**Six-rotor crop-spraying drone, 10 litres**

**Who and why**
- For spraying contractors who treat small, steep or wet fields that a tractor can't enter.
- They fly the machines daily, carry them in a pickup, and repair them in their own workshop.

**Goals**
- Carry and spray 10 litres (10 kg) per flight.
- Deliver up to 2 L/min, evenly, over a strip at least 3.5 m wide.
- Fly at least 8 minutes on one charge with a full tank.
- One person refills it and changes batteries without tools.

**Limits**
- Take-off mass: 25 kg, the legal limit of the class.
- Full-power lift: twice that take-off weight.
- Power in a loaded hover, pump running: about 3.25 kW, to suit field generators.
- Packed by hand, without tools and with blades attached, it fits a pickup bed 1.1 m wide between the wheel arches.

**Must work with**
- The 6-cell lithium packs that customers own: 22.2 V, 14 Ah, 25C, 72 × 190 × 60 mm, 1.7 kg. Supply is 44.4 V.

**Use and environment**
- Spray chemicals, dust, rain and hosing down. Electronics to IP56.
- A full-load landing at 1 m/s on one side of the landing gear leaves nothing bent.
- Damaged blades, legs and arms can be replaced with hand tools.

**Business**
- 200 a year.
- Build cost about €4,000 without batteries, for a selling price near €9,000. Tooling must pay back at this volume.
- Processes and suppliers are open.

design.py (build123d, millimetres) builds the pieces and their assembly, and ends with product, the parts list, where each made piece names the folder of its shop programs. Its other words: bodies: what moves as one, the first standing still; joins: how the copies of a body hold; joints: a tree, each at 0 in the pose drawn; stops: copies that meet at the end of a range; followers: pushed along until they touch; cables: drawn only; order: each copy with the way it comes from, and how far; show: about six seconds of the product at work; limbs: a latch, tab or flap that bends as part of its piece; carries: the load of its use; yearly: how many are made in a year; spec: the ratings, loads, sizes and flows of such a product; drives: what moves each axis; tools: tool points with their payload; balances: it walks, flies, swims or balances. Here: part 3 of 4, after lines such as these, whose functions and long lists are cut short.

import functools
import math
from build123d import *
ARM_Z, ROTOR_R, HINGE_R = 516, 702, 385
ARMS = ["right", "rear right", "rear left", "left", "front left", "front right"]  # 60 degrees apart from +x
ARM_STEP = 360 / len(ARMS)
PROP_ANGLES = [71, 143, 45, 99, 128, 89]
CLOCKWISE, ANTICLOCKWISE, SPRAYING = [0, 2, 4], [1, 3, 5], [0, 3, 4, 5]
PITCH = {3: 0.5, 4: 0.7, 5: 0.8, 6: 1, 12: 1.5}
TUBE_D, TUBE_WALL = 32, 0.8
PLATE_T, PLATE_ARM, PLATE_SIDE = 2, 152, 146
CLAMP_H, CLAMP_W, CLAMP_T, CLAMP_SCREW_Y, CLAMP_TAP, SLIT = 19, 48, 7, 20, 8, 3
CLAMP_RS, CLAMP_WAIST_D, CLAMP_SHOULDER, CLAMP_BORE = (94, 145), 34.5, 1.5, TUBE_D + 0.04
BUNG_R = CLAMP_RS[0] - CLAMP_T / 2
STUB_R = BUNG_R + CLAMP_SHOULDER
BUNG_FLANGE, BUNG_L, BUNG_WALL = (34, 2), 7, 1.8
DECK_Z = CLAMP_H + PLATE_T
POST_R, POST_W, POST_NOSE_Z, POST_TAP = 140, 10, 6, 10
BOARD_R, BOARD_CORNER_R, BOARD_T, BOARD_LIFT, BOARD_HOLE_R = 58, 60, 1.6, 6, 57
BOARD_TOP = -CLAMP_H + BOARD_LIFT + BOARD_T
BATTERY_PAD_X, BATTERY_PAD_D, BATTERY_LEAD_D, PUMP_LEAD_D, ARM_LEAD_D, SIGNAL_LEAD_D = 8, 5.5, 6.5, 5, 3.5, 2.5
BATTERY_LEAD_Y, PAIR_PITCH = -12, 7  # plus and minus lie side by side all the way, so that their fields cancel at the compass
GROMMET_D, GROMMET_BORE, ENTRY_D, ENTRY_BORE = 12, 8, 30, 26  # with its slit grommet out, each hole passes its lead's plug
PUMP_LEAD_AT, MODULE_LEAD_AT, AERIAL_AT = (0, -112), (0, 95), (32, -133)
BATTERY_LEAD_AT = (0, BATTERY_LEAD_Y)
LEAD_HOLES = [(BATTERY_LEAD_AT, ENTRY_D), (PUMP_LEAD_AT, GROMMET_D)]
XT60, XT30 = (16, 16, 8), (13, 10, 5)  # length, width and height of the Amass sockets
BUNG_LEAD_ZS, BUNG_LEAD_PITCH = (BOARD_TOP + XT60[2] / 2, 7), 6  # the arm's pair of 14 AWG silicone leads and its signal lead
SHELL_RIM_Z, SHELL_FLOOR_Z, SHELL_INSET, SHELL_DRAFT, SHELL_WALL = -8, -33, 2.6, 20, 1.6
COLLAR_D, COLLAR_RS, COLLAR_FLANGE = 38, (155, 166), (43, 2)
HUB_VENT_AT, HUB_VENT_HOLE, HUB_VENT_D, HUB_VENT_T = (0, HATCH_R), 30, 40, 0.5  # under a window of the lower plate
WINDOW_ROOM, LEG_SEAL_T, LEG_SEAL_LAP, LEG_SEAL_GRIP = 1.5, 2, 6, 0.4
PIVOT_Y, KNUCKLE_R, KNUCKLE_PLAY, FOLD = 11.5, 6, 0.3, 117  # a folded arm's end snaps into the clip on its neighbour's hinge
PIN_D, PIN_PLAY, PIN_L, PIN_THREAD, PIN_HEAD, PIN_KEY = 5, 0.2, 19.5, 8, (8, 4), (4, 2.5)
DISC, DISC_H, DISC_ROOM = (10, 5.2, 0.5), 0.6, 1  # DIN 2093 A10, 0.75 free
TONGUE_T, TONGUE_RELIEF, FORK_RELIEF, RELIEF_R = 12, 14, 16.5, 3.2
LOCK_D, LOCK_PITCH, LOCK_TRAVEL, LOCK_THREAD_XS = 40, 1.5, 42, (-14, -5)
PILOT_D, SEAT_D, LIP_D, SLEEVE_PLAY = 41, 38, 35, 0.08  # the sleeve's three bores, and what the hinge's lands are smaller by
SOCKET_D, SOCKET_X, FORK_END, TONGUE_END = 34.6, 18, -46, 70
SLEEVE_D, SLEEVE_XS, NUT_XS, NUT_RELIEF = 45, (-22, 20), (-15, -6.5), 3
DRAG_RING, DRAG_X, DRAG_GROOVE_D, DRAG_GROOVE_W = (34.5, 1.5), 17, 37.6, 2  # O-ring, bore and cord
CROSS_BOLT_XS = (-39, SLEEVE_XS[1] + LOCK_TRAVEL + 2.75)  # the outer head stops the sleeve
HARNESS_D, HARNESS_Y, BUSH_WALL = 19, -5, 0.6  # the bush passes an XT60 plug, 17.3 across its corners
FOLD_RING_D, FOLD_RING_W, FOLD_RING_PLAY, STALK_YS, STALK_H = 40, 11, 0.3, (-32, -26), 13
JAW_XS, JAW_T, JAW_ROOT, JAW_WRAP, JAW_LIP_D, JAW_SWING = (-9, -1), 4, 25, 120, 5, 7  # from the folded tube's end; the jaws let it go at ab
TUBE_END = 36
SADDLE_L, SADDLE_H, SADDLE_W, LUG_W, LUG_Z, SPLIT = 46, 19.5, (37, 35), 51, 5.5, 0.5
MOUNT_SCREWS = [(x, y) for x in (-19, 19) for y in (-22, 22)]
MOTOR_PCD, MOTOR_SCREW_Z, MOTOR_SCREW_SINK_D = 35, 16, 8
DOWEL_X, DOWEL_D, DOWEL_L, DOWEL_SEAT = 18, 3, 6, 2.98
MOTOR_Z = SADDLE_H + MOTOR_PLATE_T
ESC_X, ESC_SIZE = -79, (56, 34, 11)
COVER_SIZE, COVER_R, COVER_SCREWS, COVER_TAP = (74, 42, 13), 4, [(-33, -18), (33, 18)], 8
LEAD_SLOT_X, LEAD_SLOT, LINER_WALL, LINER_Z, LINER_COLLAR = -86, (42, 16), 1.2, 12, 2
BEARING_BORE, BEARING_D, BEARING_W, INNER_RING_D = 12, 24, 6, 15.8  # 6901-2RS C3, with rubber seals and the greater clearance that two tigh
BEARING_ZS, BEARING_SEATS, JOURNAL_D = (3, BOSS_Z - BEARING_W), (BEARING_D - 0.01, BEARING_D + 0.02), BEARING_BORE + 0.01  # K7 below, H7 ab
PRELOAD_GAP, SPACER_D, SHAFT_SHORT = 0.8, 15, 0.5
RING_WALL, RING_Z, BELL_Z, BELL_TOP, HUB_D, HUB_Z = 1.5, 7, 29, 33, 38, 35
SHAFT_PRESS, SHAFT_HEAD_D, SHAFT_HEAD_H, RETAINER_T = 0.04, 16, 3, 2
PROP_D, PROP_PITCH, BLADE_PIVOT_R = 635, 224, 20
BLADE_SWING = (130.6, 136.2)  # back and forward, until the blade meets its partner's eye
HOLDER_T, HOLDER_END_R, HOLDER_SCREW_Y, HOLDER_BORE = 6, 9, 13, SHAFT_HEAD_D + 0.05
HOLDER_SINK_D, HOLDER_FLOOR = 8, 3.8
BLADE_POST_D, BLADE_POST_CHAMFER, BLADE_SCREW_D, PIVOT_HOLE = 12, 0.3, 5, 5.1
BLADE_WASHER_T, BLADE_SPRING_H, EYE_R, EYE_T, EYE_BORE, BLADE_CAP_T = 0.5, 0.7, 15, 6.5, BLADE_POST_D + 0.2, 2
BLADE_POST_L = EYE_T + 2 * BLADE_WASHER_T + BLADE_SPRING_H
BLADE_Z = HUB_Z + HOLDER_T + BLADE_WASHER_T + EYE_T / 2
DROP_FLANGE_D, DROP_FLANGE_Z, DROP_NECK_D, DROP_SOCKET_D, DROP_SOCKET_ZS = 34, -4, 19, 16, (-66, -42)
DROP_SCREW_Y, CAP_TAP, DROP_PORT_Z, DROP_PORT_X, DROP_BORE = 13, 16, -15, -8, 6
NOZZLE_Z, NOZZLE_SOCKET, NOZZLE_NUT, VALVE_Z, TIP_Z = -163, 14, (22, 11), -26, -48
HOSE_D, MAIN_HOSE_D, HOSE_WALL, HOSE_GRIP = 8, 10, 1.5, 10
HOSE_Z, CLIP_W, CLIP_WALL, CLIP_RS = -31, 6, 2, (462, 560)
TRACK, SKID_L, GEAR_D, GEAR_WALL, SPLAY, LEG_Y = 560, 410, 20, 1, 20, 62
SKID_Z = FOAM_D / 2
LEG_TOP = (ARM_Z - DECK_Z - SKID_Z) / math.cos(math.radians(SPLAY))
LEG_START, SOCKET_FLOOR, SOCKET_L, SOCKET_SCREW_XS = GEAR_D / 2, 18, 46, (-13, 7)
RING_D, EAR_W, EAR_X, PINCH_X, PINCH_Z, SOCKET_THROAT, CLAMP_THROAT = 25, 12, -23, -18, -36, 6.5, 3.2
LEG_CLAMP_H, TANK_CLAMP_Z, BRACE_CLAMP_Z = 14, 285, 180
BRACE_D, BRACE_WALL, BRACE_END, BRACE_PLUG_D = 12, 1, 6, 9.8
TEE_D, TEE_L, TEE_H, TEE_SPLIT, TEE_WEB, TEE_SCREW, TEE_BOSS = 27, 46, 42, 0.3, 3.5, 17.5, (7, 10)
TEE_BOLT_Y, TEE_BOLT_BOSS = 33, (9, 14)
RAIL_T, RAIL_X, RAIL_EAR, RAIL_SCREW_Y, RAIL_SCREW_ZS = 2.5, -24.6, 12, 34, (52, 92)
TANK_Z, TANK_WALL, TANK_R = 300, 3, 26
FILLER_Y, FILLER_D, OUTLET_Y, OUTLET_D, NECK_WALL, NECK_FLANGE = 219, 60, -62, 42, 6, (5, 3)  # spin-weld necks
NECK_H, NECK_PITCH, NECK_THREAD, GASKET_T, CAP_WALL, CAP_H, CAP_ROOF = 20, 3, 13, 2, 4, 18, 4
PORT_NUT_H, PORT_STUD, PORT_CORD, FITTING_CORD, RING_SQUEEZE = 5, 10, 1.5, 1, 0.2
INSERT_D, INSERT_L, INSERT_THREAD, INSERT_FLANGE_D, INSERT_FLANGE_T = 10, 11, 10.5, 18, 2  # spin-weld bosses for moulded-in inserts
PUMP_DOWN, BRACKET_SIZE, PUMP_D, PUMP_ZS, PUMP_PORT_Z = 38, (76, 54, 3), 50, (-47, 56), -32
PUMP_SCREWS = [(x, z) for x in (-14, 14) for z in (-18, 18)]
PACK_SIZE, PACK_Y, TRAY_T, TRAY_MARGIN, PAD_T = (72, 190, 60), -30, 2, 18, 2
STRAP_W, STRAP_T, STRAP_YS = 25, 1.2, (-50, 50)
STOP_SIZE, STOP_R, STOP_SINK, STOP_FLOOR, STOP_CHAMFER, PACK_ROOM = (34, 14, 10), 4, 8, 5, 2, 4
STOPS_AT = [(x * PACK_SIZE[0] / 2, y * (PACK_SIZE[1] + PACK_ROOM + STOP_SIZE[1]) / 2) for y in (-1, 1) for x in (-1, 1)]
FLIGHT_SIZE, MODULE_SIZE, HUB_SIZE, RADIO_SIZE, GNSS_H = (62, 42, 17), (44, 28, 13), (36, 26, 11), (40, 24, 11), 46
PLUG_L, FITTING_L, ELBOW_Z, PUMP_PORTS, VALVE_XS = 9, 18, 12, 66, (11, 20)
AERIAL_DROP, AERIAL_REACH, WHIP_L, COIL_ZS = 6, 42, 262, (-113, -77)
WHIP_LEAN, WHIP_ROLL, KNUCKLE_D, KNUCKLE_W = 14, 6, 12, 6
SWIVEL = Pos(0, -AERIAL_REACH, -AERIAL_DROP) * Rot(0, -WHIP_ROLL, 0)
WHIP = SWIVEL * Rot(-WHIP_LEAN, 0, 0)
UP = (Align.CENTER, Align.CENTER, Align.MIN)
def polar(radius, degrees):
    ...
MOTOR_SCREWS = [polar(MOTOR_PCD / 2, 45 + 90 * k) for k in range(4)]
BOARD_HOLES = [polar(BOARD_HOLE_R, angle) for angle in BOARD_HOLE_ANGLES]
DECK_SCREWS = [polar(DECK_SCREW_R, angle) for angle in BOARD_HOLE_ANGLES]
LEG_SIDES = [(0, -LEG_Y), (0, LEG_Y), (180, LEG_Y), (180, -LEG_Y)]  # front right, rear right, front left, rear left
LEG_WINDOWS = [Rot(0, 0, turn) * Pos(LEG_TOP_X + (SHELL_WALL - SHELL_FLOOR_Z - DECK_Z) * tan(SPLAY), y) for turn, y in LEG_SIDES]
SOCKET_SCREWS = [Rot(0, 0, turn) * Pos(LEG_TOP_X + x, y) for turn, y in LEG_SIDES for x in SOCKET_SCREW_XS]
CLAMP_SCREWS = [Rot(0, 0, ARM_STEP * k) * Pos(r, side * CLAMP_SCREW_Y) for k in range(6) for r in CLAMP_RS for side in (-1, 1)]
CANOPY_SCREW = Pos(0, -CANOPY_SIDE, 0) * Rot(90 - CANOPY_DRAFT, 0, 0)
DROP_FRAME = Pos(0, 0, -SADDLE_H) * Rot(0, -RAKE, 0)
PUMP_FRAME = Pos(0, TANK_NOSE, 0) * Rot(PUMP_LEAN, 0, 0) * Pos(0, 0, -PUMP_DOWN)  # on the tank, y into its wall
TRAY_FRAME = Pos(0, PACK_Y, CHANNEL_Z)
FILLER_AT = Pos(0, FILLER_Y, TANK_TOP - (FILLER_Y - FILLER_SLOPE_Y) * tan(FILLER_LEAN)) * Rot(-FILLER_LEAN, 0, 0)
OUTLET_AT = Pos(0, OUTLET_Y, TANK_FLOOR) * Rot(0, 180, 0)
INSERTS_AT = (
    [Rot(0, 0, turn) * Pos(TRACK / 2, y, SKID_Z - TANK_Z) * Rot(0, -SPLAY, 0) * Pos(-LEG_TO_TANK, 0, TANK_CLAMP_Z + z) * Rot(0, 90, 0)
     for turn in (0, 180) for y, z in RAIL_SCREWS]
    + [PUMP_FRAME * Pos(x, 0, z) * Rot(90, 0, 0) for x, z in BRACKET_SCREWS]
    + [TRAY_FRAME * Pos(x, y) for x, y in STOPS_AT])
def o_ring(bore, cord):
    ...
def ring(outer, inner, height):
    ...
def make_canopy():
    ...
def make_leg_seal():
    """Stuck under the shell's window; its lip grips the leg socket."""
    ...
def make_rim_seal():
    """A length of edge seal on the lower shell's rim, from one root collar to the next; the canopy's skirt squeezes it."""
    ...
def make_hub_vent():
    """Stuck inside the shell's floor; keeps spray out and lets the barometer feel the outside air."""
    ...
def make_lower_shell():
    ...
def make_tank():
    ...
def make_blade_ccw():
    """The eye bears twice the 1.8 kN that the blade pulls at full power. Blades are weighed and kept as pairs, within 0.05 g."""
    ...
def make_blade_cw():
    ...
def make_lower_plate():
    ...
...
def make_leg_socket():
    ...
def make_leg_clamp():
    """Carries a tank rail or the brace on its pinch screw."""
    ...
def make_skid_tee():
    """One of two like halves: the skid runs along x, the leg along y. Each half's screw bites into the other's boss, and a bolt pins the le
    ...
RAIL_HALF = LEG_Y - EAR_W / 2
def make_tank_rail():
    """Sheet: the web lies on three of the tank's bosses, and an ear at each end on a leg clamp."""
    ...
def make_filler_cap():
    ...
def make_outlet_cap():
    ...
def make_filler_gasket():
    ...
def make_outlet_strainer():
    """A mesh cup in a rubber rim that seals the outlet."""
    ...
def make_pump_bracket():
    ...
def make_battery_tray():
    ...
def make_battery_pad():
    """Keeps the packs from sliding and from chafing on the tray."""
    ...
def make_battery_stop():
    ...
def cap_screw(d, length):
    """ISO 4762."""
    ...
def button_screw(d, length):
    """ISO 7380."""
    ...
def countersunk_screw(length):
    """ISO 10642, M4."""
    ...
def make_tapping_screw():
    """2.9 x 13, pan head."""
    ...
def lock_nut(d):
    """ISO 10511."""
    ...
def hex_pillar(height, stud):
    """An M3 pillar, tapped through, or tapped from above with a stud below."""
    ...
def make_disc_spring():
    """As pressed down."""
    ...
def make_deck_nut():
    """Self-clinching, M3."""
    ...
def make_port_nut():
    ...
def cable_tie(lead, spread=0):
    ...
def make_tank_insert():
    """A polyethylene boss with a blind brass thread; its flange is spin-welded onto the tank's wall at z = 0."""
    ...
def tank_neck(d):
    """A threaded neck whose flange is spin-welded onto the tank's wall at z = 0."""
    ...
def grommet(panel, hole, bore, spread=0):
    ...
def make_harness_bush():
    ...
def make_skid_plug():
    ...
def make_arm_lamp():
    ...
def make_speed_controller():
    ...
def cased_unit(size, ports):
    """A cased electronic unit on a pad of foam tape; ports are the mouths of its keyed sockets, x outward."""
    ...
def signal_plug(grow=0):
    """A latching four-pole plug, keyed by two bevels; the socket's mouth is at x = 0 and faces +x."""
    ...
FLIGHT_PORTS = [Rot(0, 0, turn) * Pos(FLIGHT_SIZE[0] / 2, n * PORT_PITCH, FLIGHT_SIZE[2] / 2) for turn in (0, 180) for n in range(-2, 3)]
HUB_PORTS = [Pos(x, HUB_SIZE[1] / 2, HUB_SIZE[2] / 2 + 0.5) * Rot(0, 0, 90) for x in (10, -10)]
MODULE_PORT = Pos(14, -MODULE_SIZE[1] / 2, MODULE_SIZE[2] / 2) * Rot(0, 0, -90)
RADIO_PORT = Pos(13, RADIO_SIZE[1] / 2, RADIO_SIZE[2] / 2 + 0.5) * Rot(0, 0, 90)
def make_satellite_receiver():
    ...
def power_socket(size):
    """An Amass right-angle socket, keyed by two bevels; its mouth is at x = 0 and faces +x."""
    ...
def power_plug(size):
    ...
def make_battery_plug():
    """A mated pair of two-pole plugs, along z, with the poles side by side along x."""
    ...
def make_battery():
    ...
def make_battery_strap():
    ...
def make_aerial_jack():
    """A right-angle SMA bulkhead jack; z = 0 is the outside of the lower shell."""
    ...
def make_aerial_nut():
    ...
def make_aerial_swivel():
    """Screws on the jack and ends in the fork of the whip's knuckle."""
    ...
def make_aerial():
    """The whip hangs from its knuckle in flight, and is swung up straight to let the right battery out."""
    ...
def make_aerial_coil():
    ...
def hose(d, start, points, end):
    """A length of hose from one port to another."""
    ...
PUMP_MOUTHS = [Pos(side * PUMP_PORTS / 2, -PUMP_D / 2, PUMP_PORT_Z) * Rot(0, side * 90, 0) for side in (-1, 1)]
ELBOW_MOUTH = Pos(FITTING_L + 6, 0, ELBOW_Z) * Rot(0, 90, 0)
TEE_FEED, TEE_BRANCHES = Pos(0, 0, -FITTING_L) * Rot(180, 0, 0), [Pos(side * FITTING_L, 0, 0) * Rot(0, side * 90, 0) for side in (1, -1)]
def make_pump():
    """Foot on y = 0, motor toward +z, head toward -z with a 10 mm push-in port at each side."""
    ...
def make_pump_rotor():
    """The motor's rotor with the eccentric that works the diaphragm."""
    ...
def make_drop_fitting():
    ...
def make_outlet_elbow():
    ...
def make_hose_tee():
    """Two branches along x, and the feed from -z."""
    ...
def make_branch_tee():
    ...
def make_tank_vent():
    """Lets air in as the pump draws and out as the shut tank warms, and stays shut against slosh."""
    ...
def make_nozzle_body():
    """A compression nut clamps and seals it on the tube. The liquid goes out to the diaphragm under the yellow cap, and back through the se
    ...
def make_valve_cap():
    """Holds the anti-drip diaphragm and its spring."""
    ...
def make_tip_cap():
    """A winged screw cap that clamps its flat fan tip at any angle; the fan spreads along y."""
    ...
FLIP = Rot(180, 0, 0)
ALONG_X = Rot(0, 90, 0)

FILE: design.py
HUB = Pos(0, 0, ARM_Z)
ARM = [HUB * Rot(0, 0, ARM_STEP * k) for k in range(6)]
HINGE = [arm * Pos(HINGE_R, 0, 0) for arm in ARM]
MOUNT = [arm * Pos(ROTOR_R, 0, 0) for arm in ARM]
MOTOR = [mount * Pos(0, 0, MOTOR_Z) for mount in MOUNT]
ROTOR = [motor * Rot(0, 0, PROP_ANGLES[k] - ARM_STEP * k) for k, motor in enumerate(MOTOR)]
PIVOTS = [[rotor * Rot(0, 0, turn) * Pos(BLADE_PIVOT_R, 0, BLADE_Z) for turn in (0, 180)] for rotor in ROTOR]
ALL_PIVOTS = [pivot for pair in PIVOTS for pivot in pair]
DROP = [MOUNT[k] * DROP_FRAME for k in SPRAYING]
NOZZLE = [drop * Pos(0, 0, NOZZLE_Z) for drop in DROP]
TIP = [nozzle * Pos(0, 0, TIP_Z) * Rot(0, 0, 90 - ARM_STEP * k) for nozzle, k in zip(NOZZLE, SPRAYING)]  # every fan lies across the line of flight
DROP_PORT = [drop * Pos(DROP_PORT_X, 0, DROP_PORT_Z) * Rot(0, -90, 0) for drop in DROP]
GEAR_SIDE = [Rot(0, 0, turn) * Pos(TRACK / 2, 0, SKID_Z) * Rot(0, -SPLAY, 0) for turn in (0, 180)]
LEG = [GEAR_SIDE[turn // 180] * Pos(0, y, 0) for turn, y in LEG_SIDES]
# on the outer face of each ear, looking along the pinch screw from its head
PINCH = [[leg * Pos(PINCH_X, math.copysign(EAR_W / 2, y), z) * Rot(math.copysign(90, -y), 0, 0) for leg, (_, y) in zip(LEG, LEG_SIDES)]
         for z in (LEG_TOP + PINCH_Z, TANK_CLAMP_Z, BRACE_CLAMP_Z)]
REAR_LEGS = (1, 3)
BRACE = Pos(0, RAIL_HALF - BRACE_D / 2, PINCH_AT.Z)
TEE = [leg * Plane.YZ.location for leg in LEG]
SKID_ENDS = [side * Rot(turn, 0, 0) * Pos(0, 0, SKID_L / 2) for side in GEAR_SIDE for turn in (90, -90)]
TANK = Pos(0, 0, TANK_Z)
INSERT = [TANK * at for at in INSERTS_AT]
BRACKET = TANK * PUMP_FRAME * Rot(90, 0, 0) * Pos(0, 0, INSERT_FLANGE_T)
PUMP = TANK * PUMP_FRAME * Pos(0, -INSERT_FLANGE_T - BRACKET_SIZE[2], 0)
PUMP_SHAFT = PUMP * Pos(0, -PUMP_D / 2, 0)
TRAY = TANK * TRAY_FRAME * Pos(0, 0, INSERT_FLANGE_T)
PACK = [TRAY * Pos(side * PACK_SIZE[0] / 2, 0, TRAY_T + PAD_T) for side in (-1, 1)]
GASKET_SQUEEZE = 0.3
FILLER, OUTLET = [TANK * at * Pos(0, 0, NECK_H + GASKET_T - GASKET_SQUEEZE) for at in (FILLER_AT, OUTLET_AT)]
VENT, ELBOW = PORTS = [cap * Pos(0, 0, CAP_ROOF) for cap in (FILLER, OUTLET)]
HOSE_TEE = Pos(7, -180, 126) * Rot(0, -10, 0)
BRANCH_TEE = [Pos(side * 154, -60, 468) * Rot(0, 0, side * 60) for side in (1, -1)]
SHELL_BOTTOM = SHELL_FLOOR_Z - SHELL_WALL
AERIAL = HUB * Pos(*AERIAL_AT, SHELL_BOTTOM)
TOP = HUB * Pos(0, 0, DECK_Z)
DECK = TOP * Pos(0, 0, PLATE_T)
RADIO, MODULE = TOP * Pos(0, -108, 0), TOP * Pos(0, 119, 0)
BUS_HUB, GNSS = DECK * Pos(0, -46, 0) * Rot(0, 0, 90), DECK * Pos(0, 38, 0)
SIGNAL_PORTS = [*[DECK * port for port in FLIGHT_PORTS], *[BUS_HUB * port for port in HUB_PORTS], MODULE * MODULE_PORT, RADIO * RADIO_PORT]
LEAD_STOPS = [HUB * Pos(*at, SHELL_FLOOR_Z + 1.5) for at, _ in LEAD_HOLES]
CLAMP = [arm * Pos(sum(CLAMP_RS) / 2, 0, 0) for arm in ARM]
BUNG = [arm * Pos(BUNG_R, 0, 0) for arm in ARM]
ARM_SOCKET = [arm * Pos(BOARD_R, 0, BOARD_TOP) for arm in ARM]
SMALL_SOCKET = [HUB * Rot(0, 0, angle) * Pos(BOARD_CORNER_R + 3, 0, BOARD_TOP) for angle in (-90, 90)]
BATTERY_PLUG = [Pos(side * 97, -108, 447) * Rot(-80, side * -20, 0) for side in (-1, 1)]


def make_suction_hose():
    return hose(MAIN_HOSE_D, ELBOW * ELBOW_MOUTH, [(-72, -85, 165), (-82, -140, 192)], PUMP * PUMP_MOUTHS[0])


def make_pressure_hose():
    return hose(MAIN_HOSE_D, PUMP * PUMP_MOUTHS[1], [(82, -186, 196), (98, -178, 140), (80, -181, 88), (44, -182, 72)], HOSE_TEE * TEE_FEED)


def riser_hose(n):
    """Up the tank's front corner to the right (0) or left (1) branch tee."""
    points = [(72, -145, 146), (112, -90, 204), (152, -87, 296), (149, -84, 385)]
    return hose(HOSE_D, HOSE_TEE * TEE_BRANCHES[n], [((1, -1)[n] * x, y, z) for x, y, z in points], BRANCH_TEE[n] * TEE_FEED)


if __name__ == "__main__":
    screw_3x8, nut_4 = cap_screw(3, 8), lock_nut(4)

    def each(piece, places):
        return [place * piece for place in places]

    assembly = Compound(children=[
        HUB * Pos(0, 0, -DECK_Z) * make_lower_plate(),  # Lower plate-1
        HUB * Pos(0, 0, CLAMP_H) * make_upper_plate(),  # Upper plate-1
        *each(make_deck_nut(), [HUB * Pos(*at, CLAMP_H) * FLIP for at in DECK_SCREWS]),  # Deck nut
        TOP * make_deck(),  # Deck-1
        *each(cap_screw(3, 6), [DECK * Pos(at) for at in DECK_SCREWS]),  # Deck screw
        *each(make_root_clamp(), CLAMP),  # Root clamp
        *each(cap_screw(3, 10), [clamp * LOCATING_SCREW for clamp in CLAMP]),  # Locating screw
        *each(cap_screw(3, 30), [TOP * at for at in CLAMP_SCREWS[1::2]]),  # Clamp screw
        *each(screw_3x8, [HUB * at * Pos(0, 0, -DECK_Z) * FLIP for at in CLAMP_SCREWS] + [TOP * at for at in CLAMP_SCREWS[::2]]),  # Plate screw
        *each(make_canopy_post(), [HUB * Rot(0, 0, turn) * Pos(0, -POST_R, 0) for turn in (0, 180)]),  # Canopy post
        *each(screw_3x8, [HUB * way * Pos(0, y, DECK_Z) for way in (FLIP, Pos()) for y in (-POST_R, POST_R)]),  # Post screw
        HUB * make_canopy(),  # Canopy-1
        *each(button_screw(4, 10), [HUB * Rot(0, 0, turn) * CANOPY_SCREW for turn in (0, 180)]),  # Canopy screw
        HUB * make_lower_shell(),  # Lower shell-1
        HUB * Pos(*HUB_VENT_AT, SHELL_FLOOR_Z) * make_hub_vent(),  # Hub vent-1
        *each(make_rim_seal(), ARM),  # Rim seal
        *each(make_leg_seal(), [HUB * at * Pos(0, 0, SHELL_BOTTOM - LEG_SEAL_T) for at in LEG_WINDOWS]),  # Leg seal
        *each(hex_pillar(-SHELL_FLOOR_Z - DECK_Z, 0), [HUB * Pos(*at, SHELL_FLOOR_Z) for at in BOARD_HOLES]),  # Shell pillar
        *each(button_screw(3, 6), [HUB * Pos(*at, SHELL_BOTTOM) * FLIP for at in BOARD_HOLES]),  # Shell screw
        *each(grommet(PLATE_T, GROMMET_D, GROMMET_BORE), [HUB * Pos(*at, z) for z, lead in ((-DECK_Z, PUMP_LEAD_AT), (CLAMP_H, MODULE_LEAD_AT)) for at in (lead, AERIAL_AT)]),  # Plate grommet
        HUB * Pos(*BATTERY_LEAD_AT, -DECK_Z) * grommet(PLATE_T, ENTRY_D, ENTRY_BORE),  # Entry grommet-1
        HUB * Pos(*BATTERY_LEAD_AT, SHELL_BOTTOM) * grommet(SHELL_WALL, ENTRY_D, BATTERY_LEAD_D, PAIR_PITCH),  # Battery grommet-1
        HUB * Pos(*PUMP_LEAD_AT, SHELL_BOTTOM) * grommet(SHELL_WALL, GROMMET_D, PUMP_LEAD_D),  # Shell grommet-1
        LEAD_STOPS[0] * cable_tie(BATTERY_LEAD_D, PAIR_PITCH),  # Battery lead stop-1
        LEAD_STOPS[1] * cable_tie(PUMP_LEAD_D),  # Pump lead stop-1
        *each(hex_pillar(BOARD_LIFT, 6), [HUB * Pos(*at, -CLAMP_H) for at in BOARD_HOLES]),  # Board pillar
        HUB * Pos(0, 0, BOARD_TOP - BOARD_T) * make_distribution_board(),  # Distribution board-1
        *each(cap_screw(3, 6), [HUB * Pos(*at, BOARD_TOP) for at in BOARD_HOLES]),  # Board screw
        *each(power_socket(XT60), ARM_SOCKET),  # Arm socket
        *each(power_plug(XT60), ARM_SOCKET),  # Arm plug
        *each(power_socket(XT30), SMALL_SOCKET),  # Small socket
        *each(power_plug(XT30), SMALL_SOCKET),  # Small plug
        DECK * cased_unit(FLIGHT_SIZE, FLIGHT_PORTS),  # Flight controller-1
        MODULE * cased_unit(MODULE_SIZE, [MODULE_PORT]),  # Power module-1
        BUS_HUB * cased_unit(HUB_SIZE, HUB_PORTS),  # Bus hub-1
        RADIO * cased_unit(RADIO_SIZE, [RADIO_PORT]),  # Radio receiver-1
        *each(signal_plug(), SIGNAL_PORTS),  # Signal plug
        GNSS * make_satellite_receiver(),  # Satellite receiver-1
        AERIAL * make_aerial_jack(),  # Aerial jack-1
        AERIAL * Pos(0, 0, SHELL_WALL) * make_aerial_nut(),  # Aerial nut-1
        AERIAL * make_aerial_swivel(),  # Aerial swivel-1
        AERIAL * WHIP * make_aerial(),  # Aerial-1
        AERIAL * WHIP * make_aerial_coil(),  # Aerial coil-1
        *each(make_arm_stub(), [arm * Pos(STUB_R, 0, 0) for arm in ARM]),  # Arm stub
        *each(make_stub_bung(), [bung * ALONG_X for bung in BUNG]),  # Stub bung
        *each(cable_tie(ARM_LEAD_D, BUNG_LEAD_PITCH), [bung * Pos(-BUNG_FLANGE[1], 0, BUNG_LEAD_ZS[0]) * Rot(0, -90, -90) for bung in BUNG]),  # Arm lead stop
        *each(make_root_collar(), [arm * Pos(COLLAR_RS[1], 0, 0) * ALONG_X for arm in ARM]),  # Root collar
        *each(make_hinge_fork(), HINGE),  # Hinge fork
        *each(make_hinge_tongue(), HINGE),  # Hinge tongue
        *each(make_harness_bush(), [hinge * Pos(way * SOCKET_X, HARNESS_Y, 0) * Rot(0, way * 90, 0) for hinge in HINGE for way in (-1, 1)]),  # Harness bush
        *each(make_pivot_screw(), [hinge * Pos(0, PIVOT_Y, TONGUE_T / 2 + DISC_H) for hinge in HINGE]),  # Pivot screw
        *each(make_disc_spring(), [hinge * Pos(0, PIVOT_Y, TONGUE_T / 2) for hinge in HINGE]),  # Disc spring
        *each(make_lock_sleeve(), HINGE),  # Lock sleeve
        *each(o_ring(*DRAG_RING), [hinge * Pos(DRAG_X, 0, 0) * ALONG_X for hinge in HINGE]),  # Drag ring
        *each(make_fold_clip(), HINGE),  # Fold clip
        *each(cap_screw(3, 45), [hinge * Pos(CROSS_BOLT_XS[0], 0, FOLD_RING_D / 2) for hinge in HINGE]),  # Clip bolt
        *each(cap_screw(3, 40), [hinge * Pos(CROSS_BOLT_XS[1], 0, SOCKET_D / 2) for hinge in HINGE]),  # Cross bolt
        *each(lock_nut(3), [hinge * Pos(x, 0, -d / 2) * FLIP * Rot(0, 0, 90) for hinge in HINGE for x, d in zip(CROSS_BOLT_XS, (FOLD_RING_D, SOCKET_D))]),  # Cross nut
        *each(make_outer_tube(), [hinge * Pos(SOCKET_X, 0, 0) for hinge in HINGE]),  # Outer tube
        *each(make_hose_clip(), [ARM[k] * Pos(r, 0, 0) * ALONG_X for k in SPRAYING for r in CLIP_RS]),  # Hose clip
        *each(make_arm_lamp(), [mount * Pos(TUBE_END, 0, 0) * ALONG_X for mount in MOUNT]),  # Arm lamp
        *each(make_mount_saddle(), MOUNT),  # Mount saddle
        *each(Cylinder(DOWEL_D / 2, DOWEL_L, align=UP), [mount * Pos(DOWEL_X, 0, SADDLE_H - DOWEL_L) for mount in MOUNT]),  # Saddle dowel
        *each(make_mount_cap(), [mount * FLIP for mount in MOUNT]),  # Mount cap
        *each(cap_screw(3, 10), [mount * FLIP * Pos(*at, LUG_Z) for mount in MOUNT for at in MOUNT_SCREWS]),  # Mount screw
        *each(make_motor_plate(), [mount * Pos(0, 0, SADDLE_H) for mount in MOUNT]),  # Motor plate

        *each(make_lead_liner(), [mount * Pos(LEAD_SLOT_X, 0, 0) for mount in MOUNT]),  # Lead liner
        *each(make_speed_controller(), [motor * Pos(ESC_X, 0, 0) for motor in MOTOR]),  # Speed controller
        *each(make_controller_cover(), [motor * Pos(ESC_X, 0, 0) for motor in MOTOR]),  # Controller cover
        *each(button_screw(3, 8), [mount * Pos(ESC_X + x, y, SADDLE_H) * FLIP for mount in MOUNT for x, y in COVER_SCREWS]),  # Cover screw
        *each(make_motor_base(), MOTOR),  # Motor base
        *each(button_screw(4, 12), [mount * Pos(*at, MOTOR_SCREW_Z) * FLIP for mount in MOUNT for at in MOTOR_SCREWS]),  # Motor screw
        *each(make_stator(), MOTOR),  # Stator
        *each(make_winding(), MOTOR),  # Winding
        *each(ring(BEARING_D, INNER_RING_D + 0.2, BEARING_W), [motor * Pos(0, 0, z) for motor in MOTOR for z in BEARING_ZS]),  # Bearing outer ring
        *each(ring(INNER_RING_D, BEARING_BORE, BEARING_W), [rotor * Pos(0, 0, z) for rotor in ROTOR for z in BEARING_ZS]),  # Bearing inner ring
        *each(ring(BEARING_D - 0.4, BEARING_D - 4, PRELOAD_GAP), [motor * Pos(0, 0, UPPER_SEAT_Z) for motor in MOTOR]),  # Preload spring
        *each(make_bearing_spacer(), [rotor * Pos(0, 0, LOWER_SEAT_Z) for rotor in ROTOR]),  # Bearing spacer
        *each(make_motor_bell(), ROTOR),  # Motor bell
        *each(make_magnet_ring(), ROTOR),  # Magnet ring
        *each(make_motor_shaft(), ROTOR),  # Motor shaft
        *each(make_shaft_retainer(), [rotor * Pos(0, 0, BEARING_ZS[0] - RETAINER_T) for rotor in ROTOR]),  # Shaft retainer
        *each(button_screw(4, 10), [rotor * Pos(0, 0, BEARING_ZS[0] - RETAINER_T) * FLIP for rotor in ROTOR]),  # Retainer screw
        *each(make_blade_holder(), [rotor * Pos(0, 0, HUB_Z) for rotor in ROTOR]),  # Blade holder
        *each(button_screw(4, 10), [rotor * Pos(0, side * HOLDER_SCREW_Y, HUB_Z + HOLDER_FLOOR) for rotor in ROTOR for side in (-1, 1)]),  # Holder screw
        *each(make_blade_cw(), [pivot for k in CLOCKWISE for pivot in PIVOTS[k]]),  # Clockwise blade
        *each(make_blade_ccw(), [pivot for k in ANTICLOCKWISE for pivot in PIVOTS[k]]),  # Anticlockwise blade
        *each(ring(2 * HOLDER_END_R, EYE_BORE, BLADE_WASHER_T), [pivot * Pos(0, 0, z) for pivot in ALL_PIVOTS for z in (-EYE_T / 2 - BLADE_WASHER_T, EYE_T / 2)]),  # Blade washer
        *each(ring(2 * HOLDER_END_R - 1, EYE_BORE, BLADE_SPRING_H), [pivot * Pos(0, 0, EYE_T / 2 + BLADE_WASHER_T) for pivot in ALL_PIVOTS]),  # Blade spring
        *each(make_blade_cap(), [rotor * Pos(0, 0, HUB_Z + HOLDER_T + BLADE_POST_L) for rotor in ROTOR]),  # Blade cap
        *each(cap_screw(BLADE_SCREW_D, 12), [pivot * Pos(0, 0, EYE_T / 2 + BLADE_WASHER_T + BLADE_SPRING_H + BLADE_CAP_T) for pivot in ALL_PIVOTS]),  # Blade screw
        *each(make_drop_mount(), DROP),  # Drop mount
        *each(cap_screw(3, 10), [drop * Pos(0, side * DROP_SCREW_Y, DROP_FLANGE_Z) * FLIP for drop in DROP for side in (-1, 1)]),  # Drop screw
        *each(make_drop_fitting(), DROP_PORT),  # Drop fitting
        *each(o_ring(6, FITTING_CORD), [port * Pos(0, 0, (1 - RING_SQUEEZE) * FITTING_CORD / 2) for port in DROP_PORT]),  # Fitting seal
        *each(make_drop_tube(), [drop * Pos(0, 0, DROP_SOCKET_ZS[1]) * ALONG_X for drop in DROP]),  # Drop tube
        *each(make_nozzle_body(), NOZZLE),  # Nozzle body
        *each(make_valve_cap(), [nozzle * Pos(-VALVE_XS[0], 0, VALVE_Z) * Rot(0, -90, 0) for nozzle in NOZZLE]),  # Valve cap
        *each(make_tip_cap(), TIP),  # Tip cap
        *each(make_leg_socket(), [leg * Pos(0, 0, LEG_TOP) for leg in LEG]),  # Leg socket
        *each(cap_screw(4, 10), [HUB * at * Pos(0, 0, -CLAMP_H) for at in SOCKET_SCREWS]),  # Socket screw
        *each(make_leg(), [leg * Pos(0, 0, LEG_START) * Rot(0, -90, 0) for leg in LEG]),  # Leg
        *each(make_leg_clamp(), [leg * Pos(0, 0, TANK_CLAMP_Z) for leg in LEG] + [LEG[i] * Pos(0, 0, BRACE_CLAMP_Z) for i in REAR_LEGS]),  # Leg clamp
        *each(cap_screw(4, 20), PINCH[0] + PINCH[1]),  # Pinch screw
        *each(cap_screw(4, 30), [PINCH[2][i] for i in REAR_LEGS]),  # Brace screw
        *each(nut_4, [at * Pos(0, 0, -EAR_W - grip) * FLIP for row, grip in ((PINCH[0], 0), (PINCH[1], RAIL_T), (PINCH[2][1::2], BRACE_D)) for at in row]),  # Pinch nut
        BRACE * Pos(-BRACE_L / 2, 0, 0) * make_brace(),  # Brace-1
        *each(make_brace_plug(), [BRACE * Rot(0, 0, turn) * Pos(BRACE_L / 2 - BRACE_END, 0, 0) for turn in (0, 180)]),  # Brace plug
        *each(make_skid(), [end * ALONG_X for end in SKID_ENDS[::2]]),  # Skid
        *each(make_skid_tee(), [tee * Rot(0, turn, 0) for tee in TEE for turn in (0, 180)]),  # Skid tee
        *each(make_tapping_screw(), [tee * Rot(0, turn, 0) * Pos(-TEE_SCREW, TEE_SCREW, TEE_WEB) for tee in TEE for turn in (0, 180)]),  # Tee screw
        *each(cap_screw(4, 35), [tee * Pos(0, TEE_BOLT_Y, TEE_BOLT_BOSS[1]) for tee in TEE]),  # Tee bolt
        *each(nut_4, [tee * Pos(0, TEE_BOLT_Y, -TEE_BOLT_BOSS[1]) * FLIP for tee in TEE]),  # Tee nut
        *each(make_skid_sleeve(), [end * ALONG_X for end in SKID_ENDS]),  # Skid sleeve
        *each(make_skid_plug(), SKID_ENDS),  # Skid plug
        TANK * make_tank(),  # Tank-1
        TANK * FILLER_AT * tank_neck(FILLER_D),  # Filler neck-1
        TANK * OUTLET_AT * tank_neck(OUTLET_D),  # Outlet neck-1
        *each(make_tank_insert(), INSERT),  # Tank insert
        *each(make_tank_rail(), [side * Pos(RAIL_X - RAIL_T, 0, TANK_CLAMP_Z) * Plane.YZ.location for side in GEAR_SIDE]),  # Tank rail
        *each(cap_screw(4, 12), [at * Pos(0, 0, INSERT_FLANGE_T + grip) for row, grip in ((INSERT[:6], RAIL_T), (INSERT[6:10], BRACKET_SIZE[2])) for at in row]),  # Tank screw
        FILLER * make_filler_cap(),  # Filler cap-1
        FILLER * Pos(0, 0, GASKET_SQUEEZE / 2 - GASKET_T) * make_filler_gasket(),  # Filler gasket-1
        VENT * make_tank_vent(),  # Tank vent-1
        OUTLET * make_outlet_cap(),  # Outlet cap-1
        OUTLET * Pos(0, 0, GASKET_SQUEEZE / 2) * FLIP * make_outlet_strainer(),  # Outlet strainer-1
        ELBOW * make_outlet_elbow(),  # Outlet elbow-1
        *each(o_ring(12, PORT_CORD), [port * Pos(0, 0, (1 - RING_SQUEEZE) * PORT_CORD / 2) for port in PORTS]),  # Port seal
        *each(make_port_nut(), [FILLER * FLIP, OUTLET * FLIP]),  # Port nut
        BRACKET * make_pump_bracket(),  # Pump bracket-1
        *each(countersunk_screw(10), [BRACKET * Pos(at) * FLIP for at in PUMP_SCREWS]),  # Pump screw
        PUMP * make_pump(),  # Pump-1
        PUMP_SHAFT * make_pump_rotor(),  # Pump rotor-1
        make_suction_hose(),  # Suction hose-1
        make_pressure_hose(),  # Pressure hose-1
        HOSE_TEE * make_hose_tee(),  # Hose tee-1
        riser_hose(0),  # Right hose-1
        riser_hose(1),  # Left hose-1
        *each(make_branch_tee(), BRANCH_TEE),  # Branch tee
        TRAY * make_battery_tray(),  # Battery tray-1
        TRAY * Pos(0, 0, TRAY_T) * make_battery_pad(),  # Battery pad-1
        *each(make_battery_stop(), [TRAY * Pos(*at, TRAY_T) for at in STOPS_AT]),  # Battery stop
        *each(cap_screw(4, 16), [TRAY * Pos(*at, TRAY_T + STOP_FLOOR) for at in STOPS_AT]),  # Stop screw
        *each(make_battery(), PACK),  # Battery
        *each(make_battery_strap(), [TRAY * Pos(0, y, 0) for y in STRAP_YS]),  # Battery strap
        *each(make_battery_plug(), BATTERY_PLUG),  # Battery plug
    ])


# ================================================================ the product

X, Y, Z = (1, 0, 0), (0, 1, 0), (0, 0, 1)
BACK_X, BACK_Y, BACK_Z = (-1, 0, 0), (0, -1, 0), (0, 0, -1)
WORLD = Pos()


def spot(frame, point=(0, 0, 0)):
    return [round(v, 3) for v in (frame * Pos(point)).position]


def heading(frame, way=Z):
    return [round(v, 6) for v in ((frame * Pos(way)).position - frame.position).normalized()]


def one(piece, index=0):
    return f"{piece}-{index + 1}"


def several(piece, count, batch=0):
    """The copies of a piece that belong to one arm, leg or row."""
    return [one(piece, batch * count + i) for i in range(count)]


def blade(k, j):
    hand, arms = ("Clockwise blade", CLOCKWISE) if k in CLOCKWISE else ("Anticlockwise blade", ANTICLOCKWISE)
    return one(hand, 2 * arms.index(k) + j)


def made(name, material, finish, **more):
    return {name: {"folder": name.lower().replace(" ", "_"), "material": material, "finish": finish, **more}}


def bought(name, what, finish=None, material=None, grams=None, **more):
    known = {"finish": finish, "material": material, "grams": grams}
    return {name: {"bought": what, **{key: value for key, value in known.items() if value}, **more}}


def thread(male, d, start, end, pitch=None):
    return {"male": male, "d": d, "pitch": pitch or PITCH[d], "from": list(start), "to": list(end)}


GEAR_ALLOY = "aluminium 7075-T6"
ALLOY, BLACK, PLASTIC, STAINLESS = "aluminium 6061-T6", "#1d1e20 anodised aluminium", "black plastic", "stainless steel"
CARBON, RED, MILKY, HOSE = "#2b2d31 anodised aluminium", "#dc1820 paint", "#ecebe6 plastic", "#b9b6b4 plastic"
KIT = "frameless outrunner motor 7015, 24 slots and 28 poles, 140 rpm/V, 44.4 V 1500 W"
PUMP_UNIT = "diaphragm pump with brushless motor, 5 L/min 3.5 bar, built-in bypass valve that limits it to 4.5 bar, 44.4 V 150 W, IP67, foot with brass threads"
NOZZLE_UNIT = "anti-drip spray nozzle with 12 mm compression clamp, diaphragm valve, filter and 110-015 fan tip"
WHIP_UNIT = "2.4 GHz whip aerial with SMA swivel and friction hinge"

PIECES = {key: value for entry in [
    made("Lower plate", GEAR_ALLOY, CARBON), made("Upper plate", ALLOY, CARBON), made("Deck", ALLOY, CARBON),
    made("Root clamp", ALLOY, BLACK), made("Canopy post", ALLOY, BLACK),
    made("Canopy", "ABS", RED), made("Lower shell", "ABS", RED), made("Root collar", "rubber EPDM", "black rubber"),
    made("Distribution board", "FR4", "black"), made("Leg seal", "rubber EPDM", "black rubber"), made("Stub bung", "rubber EPDM", "black rubber"),
    made("Arm stub", ALLOY, CARBON), made("Outer tube", ALLOY, CARBON), made("Hinge tongue", ALLOY, BLACK),
    made("Hinge fork", ALLOY, BLACK, threads=[thread(True, LOCK_D, (LOCK_THREAD_XS[0], 0, 0), (LOCK_THREAD_XS[1], 0, 0), LOCK_PITCH),
                                              thread(False, PIN_D, (0, PIVOT_Y, -SEAT_D / 2), (0, PIVOT_Y, FORK_SLOT_ZS[0]))]),
    made("Lock sleeve", ALLOY, BLACK, threads=[thread(False, LOCK_D, (NUT_XS[0], 0, 0), (NUT_XS[1], 0, 0), LOCK_PITCH)]),
    made("Pivot screw", "stainless steel 303", STAINLESS, threads=[thread(True, PIN_D, (0, 0, -PIN_L), (0, 0, PIN_THREAD - PIN_L))]),
    made("Fold clip", "PA12", PLASTIC), made("Hose clip", "TPU", PLASTIC), made("Lead liner", "rubber EPDM", "black rubber"),
    made("Mount saddle", "aluminium 6063-T6", BLACK), made("Mount cap", "aluminium 6063-T6", BLACK), made("Motor plate", ALLOY, BLACK),
    made("Controller cover", ALLOY, BLACK), made("Motor base", ALLOY, BLACK), made("Motor bell", ALLOY, BLACK),
    made("Motor shaft", "stainless steel 303", STAINLESS), made("Shaft retainer", "stainless steel 303", STAINLESS), made("Bearing spacer", ALLOY, "aluminium"),
    made("Blade holder", ALLOY, BLACK), made("Blade cap", ALLOY, BLACK),
    made("Clockwise blade", "PA6-GF30", "#3a3f4a plastic"), made("Anticlockwise blade", "PA6-GF30", "#3a3f4a plastic"),
    made("Drop mount", ALLOY, BLACK), made("Drop tube", ALLOY, CARBON),
    made("Leg socket", ALLOY, BLACK), made("Leg", GEAR_ALLOY, CARBON), made("Leg clamp", ALLOY, BLACK), made("Brace", ALLOY, CARBON), made("Brace plug", ALLOY, BLACK),
    made("Skid", GEAR_ALLOY, CARBON), made("Skid tee", "PA6-GF30", PLASTIC), made("Skid sleeve", "foam", "#303032 rubber"),
    made("Tank", "HDPE", MILKY),
    made("Tank rail", "aluminium 5052-H32", BLACK), made("Pump bracket", ALLOY, BLACK), made("Battery tray", ALLOY, "aluminium"),
    made("Battery stop", "acetal (POM)", PLASTIC), made("Battery pad", "rubber EPDM", "black rubber"),
    made("Filler gasket", "rubber FKM", "black rubber"),
    made("Filler cap", "acetal (POM)", PLASTIC, threads=[thread(False, FILLER_D, (0, 0, CAP_ROOF - CAP_H), (0, 0, -4), NECK_PITCH)]),
    made("Outlet cap", "acetal (POM)", "white plastic", threads=[thread(False, OUTLET_D, (0, 0, CAP_ROOF - CAP_H), (0, 0, -4), NECK_PITCH)]),
    # Machine screws without a lock nut, the pivot screws too, go in with medium thread locker. The cross bolts are shear pins: their nuts are only run up snug.
    # The canopy and shell screws have a locking patch instead and go in dry, since liquid locker cracks ABS.
    *[bought(name, what, STAINLESS) for name, what in {
        "Clamp screw": "ISO4762 M3x30", "Plate screw": "ISO4762 M3x8", "Post screw": "ISO4762 M3x8", "Shell screw": "ISO7380 M3x6 with nylon locking patch",
        "Board screw": "ISO4762 M3x6", "Deck screw": "ISO4762 M3x6", "Deck nut": "CLINCH M3", "Cross bolt": "ISO4762 M3x40",
        "Clip bolt": "ISO4762 M3x45", "Locating screw": "ISO4762 M3x10", "Saddle dowel": f"ISO2338 {DOWEL_D}x{DOWEL_L}",
        "Cross nut": "ISO10511 M3", "Mount screw": "ISO4762 M3x10", "Cover screw": "ISO7380 M3x8", "Motor screw": "ISO7380 M4x12",
        "Retainer screw": "ISO7380 M4x10", "Holder screw": "ISO7380 M4x10", "Blade screw": "ISO4762 M5x12",
        "Drop screw": "ISO4762 M3x10", "Socket screw": "ISO4762 M4x10", "Pinch screw": "ISO4762 M4x20", "Brace screw": "ISO4762 M4x30",
        "Pinch nut": "ISO10511 M4", "Tee screw": "TAPPING 2.9x13", "Tee bolt": "ISO4762 M4x35", "Tee nut": "ISO10511 M4", "Tank screw": "ISO4762 M4x12",
        "Pump screw": "ISO10642 M4x10", "Stop screw": "ISO4762 M4x16", "Bearing outer ring": "BEARING 6901", "Bearing inner ring": "BEARING 6901"}.items()],
    bought("Canopy screw", "ISO7380 M4x10 with nylon locking patch", "blackened steel"),
    bought("Blade washer", "nylon washer 12.2 x 18 x 0.5", PLASTIC, "PA6"),
    bought("Blade spring", "wave spring washer 12.2 x 17, 1.3 free, 60 N at 0.7", STAINLESS, "stainless spring steel 301", 0.3),
    bought("Disc spring", "disc spring washer 10 x 5.2 x 0.5, 0.75 free, 270 N at 0.6", STAINLESS, "stainless spring steel 301"),
    bought("Preload spring", "wave spring washer 20 x 23.6, 1.5 free, 30 N at 0.8", STAINLESS, "stainless spring steel 301", 0.3),
    bought("Drag ring", "ORING {}x{}".format(*DRAG_RING), "black rubber", "rubber EPDM"),
    bought("Port seal", f"ORING 12x{PORT_CORD}", "black rubber", "rubber FKM"), bought("Fitting seal", f"ORING 6x{FITTING_CORD}", "black rubber", "rubber FKM"),
    bought("Port nut", "plastic lock nut M12 x 1.5", PLASTIC, "PP", threads=[thread(False, 12, (0, 0, 0), (0, 0, PORT_NUT_H))]),
    *[bought(name, "cable tie 2.5 x 100, knotted on a lead as its strain relief", PLASTIC, "PA6") for name in ("Battery lead stop", "Pump lead stop", "Arm lead stop")],
    bought("Shell pillar", "hexagon pillar M3 x 12", "aluminium", ALLOY, threads=[thread(False, 3, (0, 0, 0), (0, 0, -SHELL_FLOOR_Z - DECK_Z))]),
    bought("Board pillar", "hexagon pillar M3 x 6 with stud", "brass", "brass C360",
           threads=[thread(False, 3, (0, 0, 1), (0, 0, BOARD_LIFT)), thread(True, 3, (0, 0, -6), (0, 0, 0))]),
    *[bought(name, f"slit rubber grommet {size}", "black rubber", "rubber EPDM") for name, size in (
        ("Plate grommet", "8 x 12 for 2 mm"), ("Entry grommet", "26 x 30 for 2 mm"), ("Shell grommet", "5 x 12 for 1.6 mm"), ("Battery grommet", "twin 6.5 x 30 for 1.6 mm"))],
    bought("Rim seal", "rubber edge seal profile for 1.6 mm, cut to length", "black rubber", "rubber EPDM"),
    bought("Hub vent", "stick-on vent 40 mm, ePTFE membrane on a polyester backing that carries its adhesive ring, IP67, 23 L/min of air at 70 mbar", PLASTIC, "PET"),
    bought("Signal plug", "latching signal plug, 4 poles", "white plastic", "PA6", 0.3),
    bought("Arm socket", "XT60PW socket 60 A", "#e8b820 plastic", "PA6", 4), bought("Arm plug", "XT60 plug 60 A", "#e8b820 plastic", "PA6", 4),
    bought("Small socket", "XT30PW socket 30 A", "#e8b820 plastic", "PA6", 1.5), bought("Small plug", "XT30 plug 30 A", "#e8b820 plastic", "PA6", 1.5),
    bought("Flight controller", "flight controller with gyroscopes, accelerometers and barometer, 5 V 3 W", "#26282c paint", ALLOY, 75),
    bought("Power module", "power module 44.4 V to 5 V 15 W with voltage sensing", "#26282c paint", ALLOY, 35),
    bought("Bus hub", "CAN bus hub 5 V", PLASTIC, "ABS", 12),
    bought("Radio receiver", "2.4 GHz control and telemetry receiver 5 V 1 W", PLASTIC, "ABS", 18),
    bought("Satellite receiver", "satellite receiver with compass on its pedestal, 5 V 0.5 W", PLASTIC, "ABS", 35),
    bought("Aerial jack", "right-angle SMA bulkhead jack", "nickel", "brass C360", 8,
           threads=[thread(True, 6.4, (0, -6, -AERIAL_DROP), (0, -13, -AERIAL_DROP), 0.7), thread(True, 6.4, (0, 0, 0), (0, 0, SHELL_WALL + 6), 0.7)]),
    bought("Aerial nut", "SMA nut 1/4-36", "nickel", "brass C360", threads=[thread(False, 6.4, (0, 0, 0), (0, 0, 2), 0.7)]),
    bought("Aerial swivel", WHIP_UNIT, "#8b8d90 paint", "stainless steel 304", 12,
           threads=[thread(False, 6.4, (0, -6, -AERIAL_DROP), (0, -13, -AERIAL_DROP), 0.7)]),
    bought("Aerial", WHIP_UNIT, "#8b8d90 paint", "stainless steel 304", 18),
    bought("Aerial coil", WHIP_UNIT, "white plastic", "ABS", 6),
    bought("Arm lamp", "tube end lamp 32 mm, LED 5 V 1 W", "#6e1f1f plastic", "PC", 9),
    bought("Speed controller", "potted field-oriented speed controller board 80 A, 44.4 V", "#14351f plastic", "FR4", 42),
    bought("Stator", KIT, "#55606a paint", "electrical steel M270-35A", 125), bought("Winding", KIT, "copper", "copper", 60),
    bought("Magnet ring", KIT, "#45443c paint", "mild steel S235", 95),
    bought("Drop fitting", "push-in fitting 8 mm, M6", "#27407c plastic", "acetal (POM)", 6, threads=[thread(True, 6, (0, 0, -6), (0, 0, 0))]),
    bought("Nozzle body", NOZZLE_UNIT, PLASTIC, "PA6-GF30", 20), bought("Valve cap", NOZZLE_UNIT, "#f2d010 plastic", "acetal (POM)", 11),
    bought("Tip cap", NOZZLE_UNIT, "#10a878 plastic", "acetal (POM)", 7),
    bought("Skid plug", "rubber tube plug for 20 mm tube", "#55565a rubber", "rubber EPDM", 4),
    bought("Harness bush", "nylon cable bush 17.8 x 19 x 18", PLASTIC, "PA6"),
    bought("Tank insert", "spin-weld boss with blind brass thread M4", MILKY, "HDPE", 2.5,
           threads=[thread(False, 4, (0, 0, INSERT_FLANGE_T - INSERT_THREAD), (0, 0, INSERT_FLANGE_T))]),
    *[bought(name, f"spin-weld tank neck M{d} x {NECK_PITCH}", MILKY, "HDPE", threads=[thread(True, d, (0, 0, NECK_H - NECK_THREAD), (0, 0, NECK_H), NECK_PITCH)])
      for name, d in (("Filler neck", FILLER_D), ("Outlet neck", OUTLET_D))],
    bought("Tank vent", "two-way breather valve M12 x 1.5, lets air in from 5 mbar and out from 25 mbar", PLASTIC, "PP", 3, threads=[thread(True, 12, (0, 0, -PORT_STUD), (0, 0, 0))]),
    bought("Outlet strainer", "cup strainer, 50 mesh, with rubber sealing rim", "black rubber", "rubber FKM", 6),
    bought("Outlet elbow", "push-in bulkhead elbow 10 mm, M12 x 1.5", PLASTIC, "acetal (POM)", 14, threads=[thread(True, 12, (0, 0, -PORT_STUD), (0, 0, 0))]),
    bought("Pump", PUMP_UNIT, "#2a2c30 plastic", "PA6-GF30", 308, threads=[thread(False, 4, (x, 0, z), (x, -9, z)) for x, z in PUMP_SCREWS]),
    bought("Pump rotor", PUMP_UNIT, "steel", "steel C45", 80),
    *[bought(name, f"polyurethane hose {d} x {d - 2 * HOSE_WALL:g}, 8 bar", HOSE, "TPU", flexible=True)
      for name, d in (("Suction hose", MAIN_HOSE_D), ("Pressure hose", MAIN_HOSE_D), ("Right hose", HOSE_D), ("Left hose", HOSE_D))],
    bought("Hose tee", "push-in tee 8, 10, 8 mm", "#27407c plastic", "acetal (POM)", 12),
    bought("Branch tee", "push-in tee 8 mm", "#27407c plastic", "acetal (POM)", 10),
    bought("Battery", "lithium polymer battery 6S 22.2 V 14 Ah 25C with protection board and thermistor", "#a3a3a1 plastic", "PVC", 1700),
    bought("Battery strap", "hook-and-loop strap 25 x 500", "black fabric", "fabric", 12),
    bought("Battery plug", "two-pole anti-spark plug pair with 8 mm contacts, 150 A steady and 300 A for 10 s", "#8e2a24 plastic", "PA6", 28),
] for key, value in entry.items()}

STOW_SWING, LOCK_TURNS = 80, 7


def turned_across(k):
    """The spin that lays a rotor's blade holder across its arm."""
    return {f"{ARMS[k]} spin": (90 + ARM_STEP * k - PROP_ANGLES[k] + 180) % 360 - 180}


def stowed(k):
    """For transport a pair of blades is swung together and lies back along its arm."""
    return {**turned_across(k), f"{ARMS[k]} swing A": STOW_SWING, f"{ARMS[k]} swing B": -STOW_SWING}


DROP_PIECES = ("Drop mount", "Drop fitting", "Fitting seal", "Drop tube", "Nozzle body", "Valve cap", "Tip cap")
BODIES, JOINTS, STOPS, DRIVES, JOINS, LIMBS, FOLLOWERS = {"frame": ["Lower plate-1"]}, [], [], [], [], [], []
for k, side in enumerate(ARMS):
    arm, rotor = f"{side} arm", f"{side} rotor"
    BODIES[arm] = [one(piece, k) for piece in ("Hinge tongue", "Outer tube", "Arm lamp", "Mount saddle", "Mount cap", "Motor plate", "Speed controller",
                                               "Cross bolt", "Saddle dowel",
                                               "Controller cover", "Lead liner", "Motor base", "Preload spring", "Stator", "Winding")]
    BODIES[arm] += [*[one(piece, 2 * k + 1) for piece in ("Harness bush", "Cross nut")], *several("Mount screw", 4, k), *several("Cover screw", 2, k),
                    *several("Motor screw", 4, k), *several("Bearing outer ring", 2, k)]
    BODIES[f"{side} sleeve"] = [one("Lock sleeve", k), one("Drag ring", k)]
    BODIES[rotor] = [one(piece, k) for piece in ("Motor bell", "Magnet ring", "Motor shaft", "Bearing spacer", "Shaft retainer", "Retainer screw",
                                                 "Blade holder", "Blade cap")]
    BODIES[rotor] += [*several("Bearing inner ring", 2, k), *several("Holder screw", 2, k), *several("Blade washer", 4, k),
                      *several("Blade screw", 2, k), *several("Blade spring", 2, k)]
    JOINTS += [{"name": f"{side} fold", "type": "hinge", "on": "frame", "moves": arm, "at": spot(HINGE[k], (0, PIVOT_Y, 0)), "axis": Z, "range": [0, FOLD],
                "after": {f"{side} lock.slide": LOCK_TRAVEL, **stowed(k), **turned_across((k + 1) % 6)}, "holds_by": [one("Disc spring", k), one("Hinge tongue", k)]},
               # the sleeve turns and slides on the arm; for its last seven turns the thread on the frame's fork ties the two moves together
               {"name": f"{side} lock", "type": "turn-slide", "on": arm, "moves": f"{side} sleeve", "at": spot(HINGE[k]), "axis": heading(ARM[k], X),
                "range": [0, LOCK_TRAVEL], "holds_by": [one("Drag ring", k), one("Hinge tongue", k)]},
               {"name": f"{side} spin", "type": "hinge", "on": arm, "moves": rotor, "at": spot(MOTOR[k]), "axis": Z}]
    STOPS += [{"joint": f"{side} fold", "at": 0, "between": [one("Hinge tongue", k), one("Hinge fork", k)]},
              {"joint": f"{side} fold", "at": FOLD, "between": [one("Outer tube", k), one("Fold clip", (k + 1) % 6)]},
              {"joint": f"{side} lock.slide", "at": 0, "between": [one("Lock sleeve", k), one("Hinge tongue", k)]},
              {"joint": f"{side} lock.slide", "at": LOCK_TRAVEL, "between": [one("Lock sleeve", k), one("Cross bolt", k)]}]
    for jaw, way in ((f"{side} upper jaw", 1), (f"{side} lower jaw", -1)):
        catch, root = HINGE[(k + 1) % 6] * FOLDED_END, polar((TUBE_D + JAW_T) / 2, way * JAW_ROOT)
        low, high = sorted((root[1], way * TUBE_D))
        LIMBS.append({"name": jaw, "of": one("Fold clip", (k + 1) % 6), "box": [[SLEEVE_XS[0], -2 * TUBE_D, low], [TUBE_D, 0, high]],
                      "at": spot(catch, (sum(JAW_XS) / 2, *root)), "axis": heading(catch, (-way, 0, 0)), "range": [0, JAW_SWING]})
        FOLLOWERS.append({"joint": jaw, "between": [jaw, one("Outer tube", k)], "toward": -1})
    DRIVES.append({"joint": f"{side} spin", "by": [one("Stator", k), one("Magnet ring", k)], "rated": 1.5, "peak": 3, "speed": 6200 * 6})
    for j, letter in enumerate("AB"):
        BODIES[f"{side} blade {letter}"] = [blade(k, j)]
        JOINTS.append({"name": f"{side} swing {letter}", "type": "hinge", "on": rotor, "moves": f"{side} blade {letter}", "at": spot(PIVOTS[k][j]), "axis": Z,
                       "range": [-BLADE_SWING[k in CLOCKWISE], BLADE_SWING[k not in CLOCKWISE]],
                       "holds_by": [one("Blade washer", 4 * k + 2 * j + 1), blade(k, j)]})
    JOINS += [[one(a, k), one(b, k), how] for a, b, how in (
        ("Arm stub", "Hinge fork", "glue"), ("Outer tube", "Hinge tongue", "glue"), ("Root collar", "Arm stub", "press"),
        ("Arm lamp", "Outer tube", "glue"), ("Mount saddle", "Outer tube", "clamp"), ("Mount cap", "Outer tube", "clamp"),
        ("Speed controller", "Controller cover", "glue"), ("Stator", "Motor base", "glue"), ("Magnet ring", "Motor bell", "glue"),
        ("Motor shaft", "Motor bell", "press"), ("Root clamp", "Arm stub", "clamp"), ("Stub bung", "Arm stub", "press"), ("Saddle dowel", "Mount saddle", "press"),
        ("Arm plug", "Arm socket", "press"))]  # a plug is held by its contact springs
    JOINS += [[bush, one(half, k), "press"] for bush, half in zip(several("Harness bush", 2, k), ("Hinge fork", "Hinge tongue"))]
    JOINS += [[one("Arm socket", k), "Distribution board-1", "solder"]]
    JOINS += [[one("Bearing outer ring", 2 * k), one("Motor base", k), "press"]]  # the upper ring slides on its preload spring
    JOINS += [[race, one("Motor shaft", k), "press"] for race in several("Bearing inner ring", 2, k)]
for i, k in enumerate(SPRAYING):
    BODIES[f"{ARMS[k]} arm"] += [*[one(piece, i) for piece in DROP_PIECES], *several("Drop screw", 2, i), *several("Hose clip", 2, i)]
    JOINS += [[one("Drop tube", i), one("Drop mount", i), "glue"], [one("Drop tube", i), one("Nozzle body", i), "clamp"]]
    JOINS += [[clip, one("Outer tube", k), "press"] for clip in several("Hose clip", 2, i)]
for i in range(4):
    JOINS += [[one(piece, i), one("Leg", i), "clamp"] for piece in ("Leg socket", "Leg clamp")]
    JOINS += [[half, tube_name, "clamp"] for half in several("Skid tee", 2, i) for tube_name in (one("Leg", i), one("Skid", i // 2))]
    JOINS += [[one(piece, i), one("Skid", i // 2), "press"] for piece in ("Skid sleeve", "Skid plug")]
JOINS += [[one("Leg clamp", 4 + n), one("Leg", i), "clamp"] for n, i in enumerate(REAR_LEGS)]
JOINS += [[fitting, "Tank-1", "weld"] for fitting in ("Filler neck-1", "Outlet neck-1", *several("Tank insert", len(INSERT)))]  # spin-welded
JOINS += [[copy, host, "press"] for copies, host in (([*several("Plate grommet", 2), "Entry grommet-1"], "Lower plate-1"), (several("Plate grommet", 2, 1), "Upper plate-1"),
                                                     (["Battery grommet-1", "Shell grommet-1"], "Lower shell-1")) for copy in copies]  # their lips hold them
JOINS += [[seal, "Lower shell-1", "glue"] for seal in (*several("Rim seal", 6), *several("Leg seal", 4), "Hub vent-1")]
SIGNAL_HOSTS = ["Flight controller-1"] * len(FLIGHT_PORTS) + ["Bus hub-1"] * len(HUB_PORTS) + ["Power module-1", "Radio receiver-1"]
JOINS += [[one("Signal plug", i), unit, "press"] for i, unit in enumerate(SIGNAL_HOSTS)]  # held by their latches
JOINS += [[nut, "Upper plate-1", "press"] for nut in several("Deck nut", 4)]
JOINS += [["Battery pad-1", "Battery tray-1", "glue"], *[[plug, "Brace-1", "glue"] for plug in several("Brace plug", 2)]]
JOINS += [[one("Small socket", i), "Distribution board-1", "solder"] for i in range(2)] + [[one("Small plug", i), one("Small socket", i), "press"] for i in range(2)]
AVIONICS = [one(unit) for unit in ("Flight controller", "Bus hub", "Satellite receiver", "Power module", "Radio receiver")]
JOINS += [[unit, "Deck-1" if n < 3 else "Upper plate-1", "glue"] for n, unit in enumerate(AVIONICS)]  # foam tape, which peels off for a change
JOINS += [[strap, held, "tie"] for strap in several("Battery strap", 2) for held in ("Battery tray-1", *several("Battery", 2))]  # closed by hook and loop
JOINS += [[one(line), port, "press"] for line, ports in (
    ("Suction hose", ("Outlet elbow-1", "Pump-1")), ("Pressure hose", ("Pump-1", "Hose tee-1")),
    ("Right hose", ("Hose tee-1", "Branch tee-1")), ("Left hose", ("Hose tee-1", "Branch tee-2"))) for port in ports]  # held by grab rings and sealed by lips
BODIES["whip"] = ["Aerial-1", "Aerial coil-1"]
JOINTS.append({"name": "aerial", "type": "hinge", "on": "frame", "moves": "whip", "at": spot(AERIAL * SWIVEL), "axis": heading(AERIAL * SWIVEL, BACK_X),
               "range": [0, 90 - WHIP_LEAN], "holds_by": ["Aerial swivel-1", "Aerial-1"]})
BODIES["pump rotor"] = ["Pump rotor-1"]
JOINTS.append({"name": "pump", "type": "hinge", "on": "frame", "moves": "pump rotor", "at": spot(PUMP_SHAFT), "axis": heading(PUMP_SHAFT)})
DRIVES.append({"joint": "pump", "by": ["Pump-1", "Pump rotor-1"], "rated": 0.2, "peak": 0.45, "speed": 3000 * 6})

# ---- cables and hoses
# 44.4 V rail: two 6S packs, 75 A hovering and 202 A for seconds, each by a pair of 8 AWG leads and a two-pole anti-spark plug (150 A, 300 A for 10 s).
#   The harness under the hub puts them in series and ends on the distribution board. The motors' supply has no fuse, whose opening would drop the aircraft.
#   Each motor: XT60 socket, 14 AWG pair through the arm, in a braided sleeve beyond the bung (12 A hovering, 33 A peak), 80 A speed controller, three phase leads.
#   Pump, with its own driver: 7 A fuse, XT30 socket, 3.4 A. Power module: 2 A fuse, XT30 socket, 0.4 A.
# 5 V rail: power module, 3 A, to the flight controller, and from it to the bus hub, satellite receiver and radio receiver; each lead has its own socket there.
#   Each arm's signal lead joins the flight controller to the speed controller, which feeds the arm's lamp.
#   The pump's signal wires leave its lead inside the hub and plug into the bus hub.
# The motors have no brakes or encoders, and there is no wired stop button: disarming by radio stops them, and either battery plug isolates the supply.

def via(frame, point, way=None, body="frame"):
    return [body, spot(frame, point), heading(frame, way)] if way else [body, spot(frame, point)]


def cable(d, finish, *points):
    return {"d": d, "finish": finish, "through": list(points)}
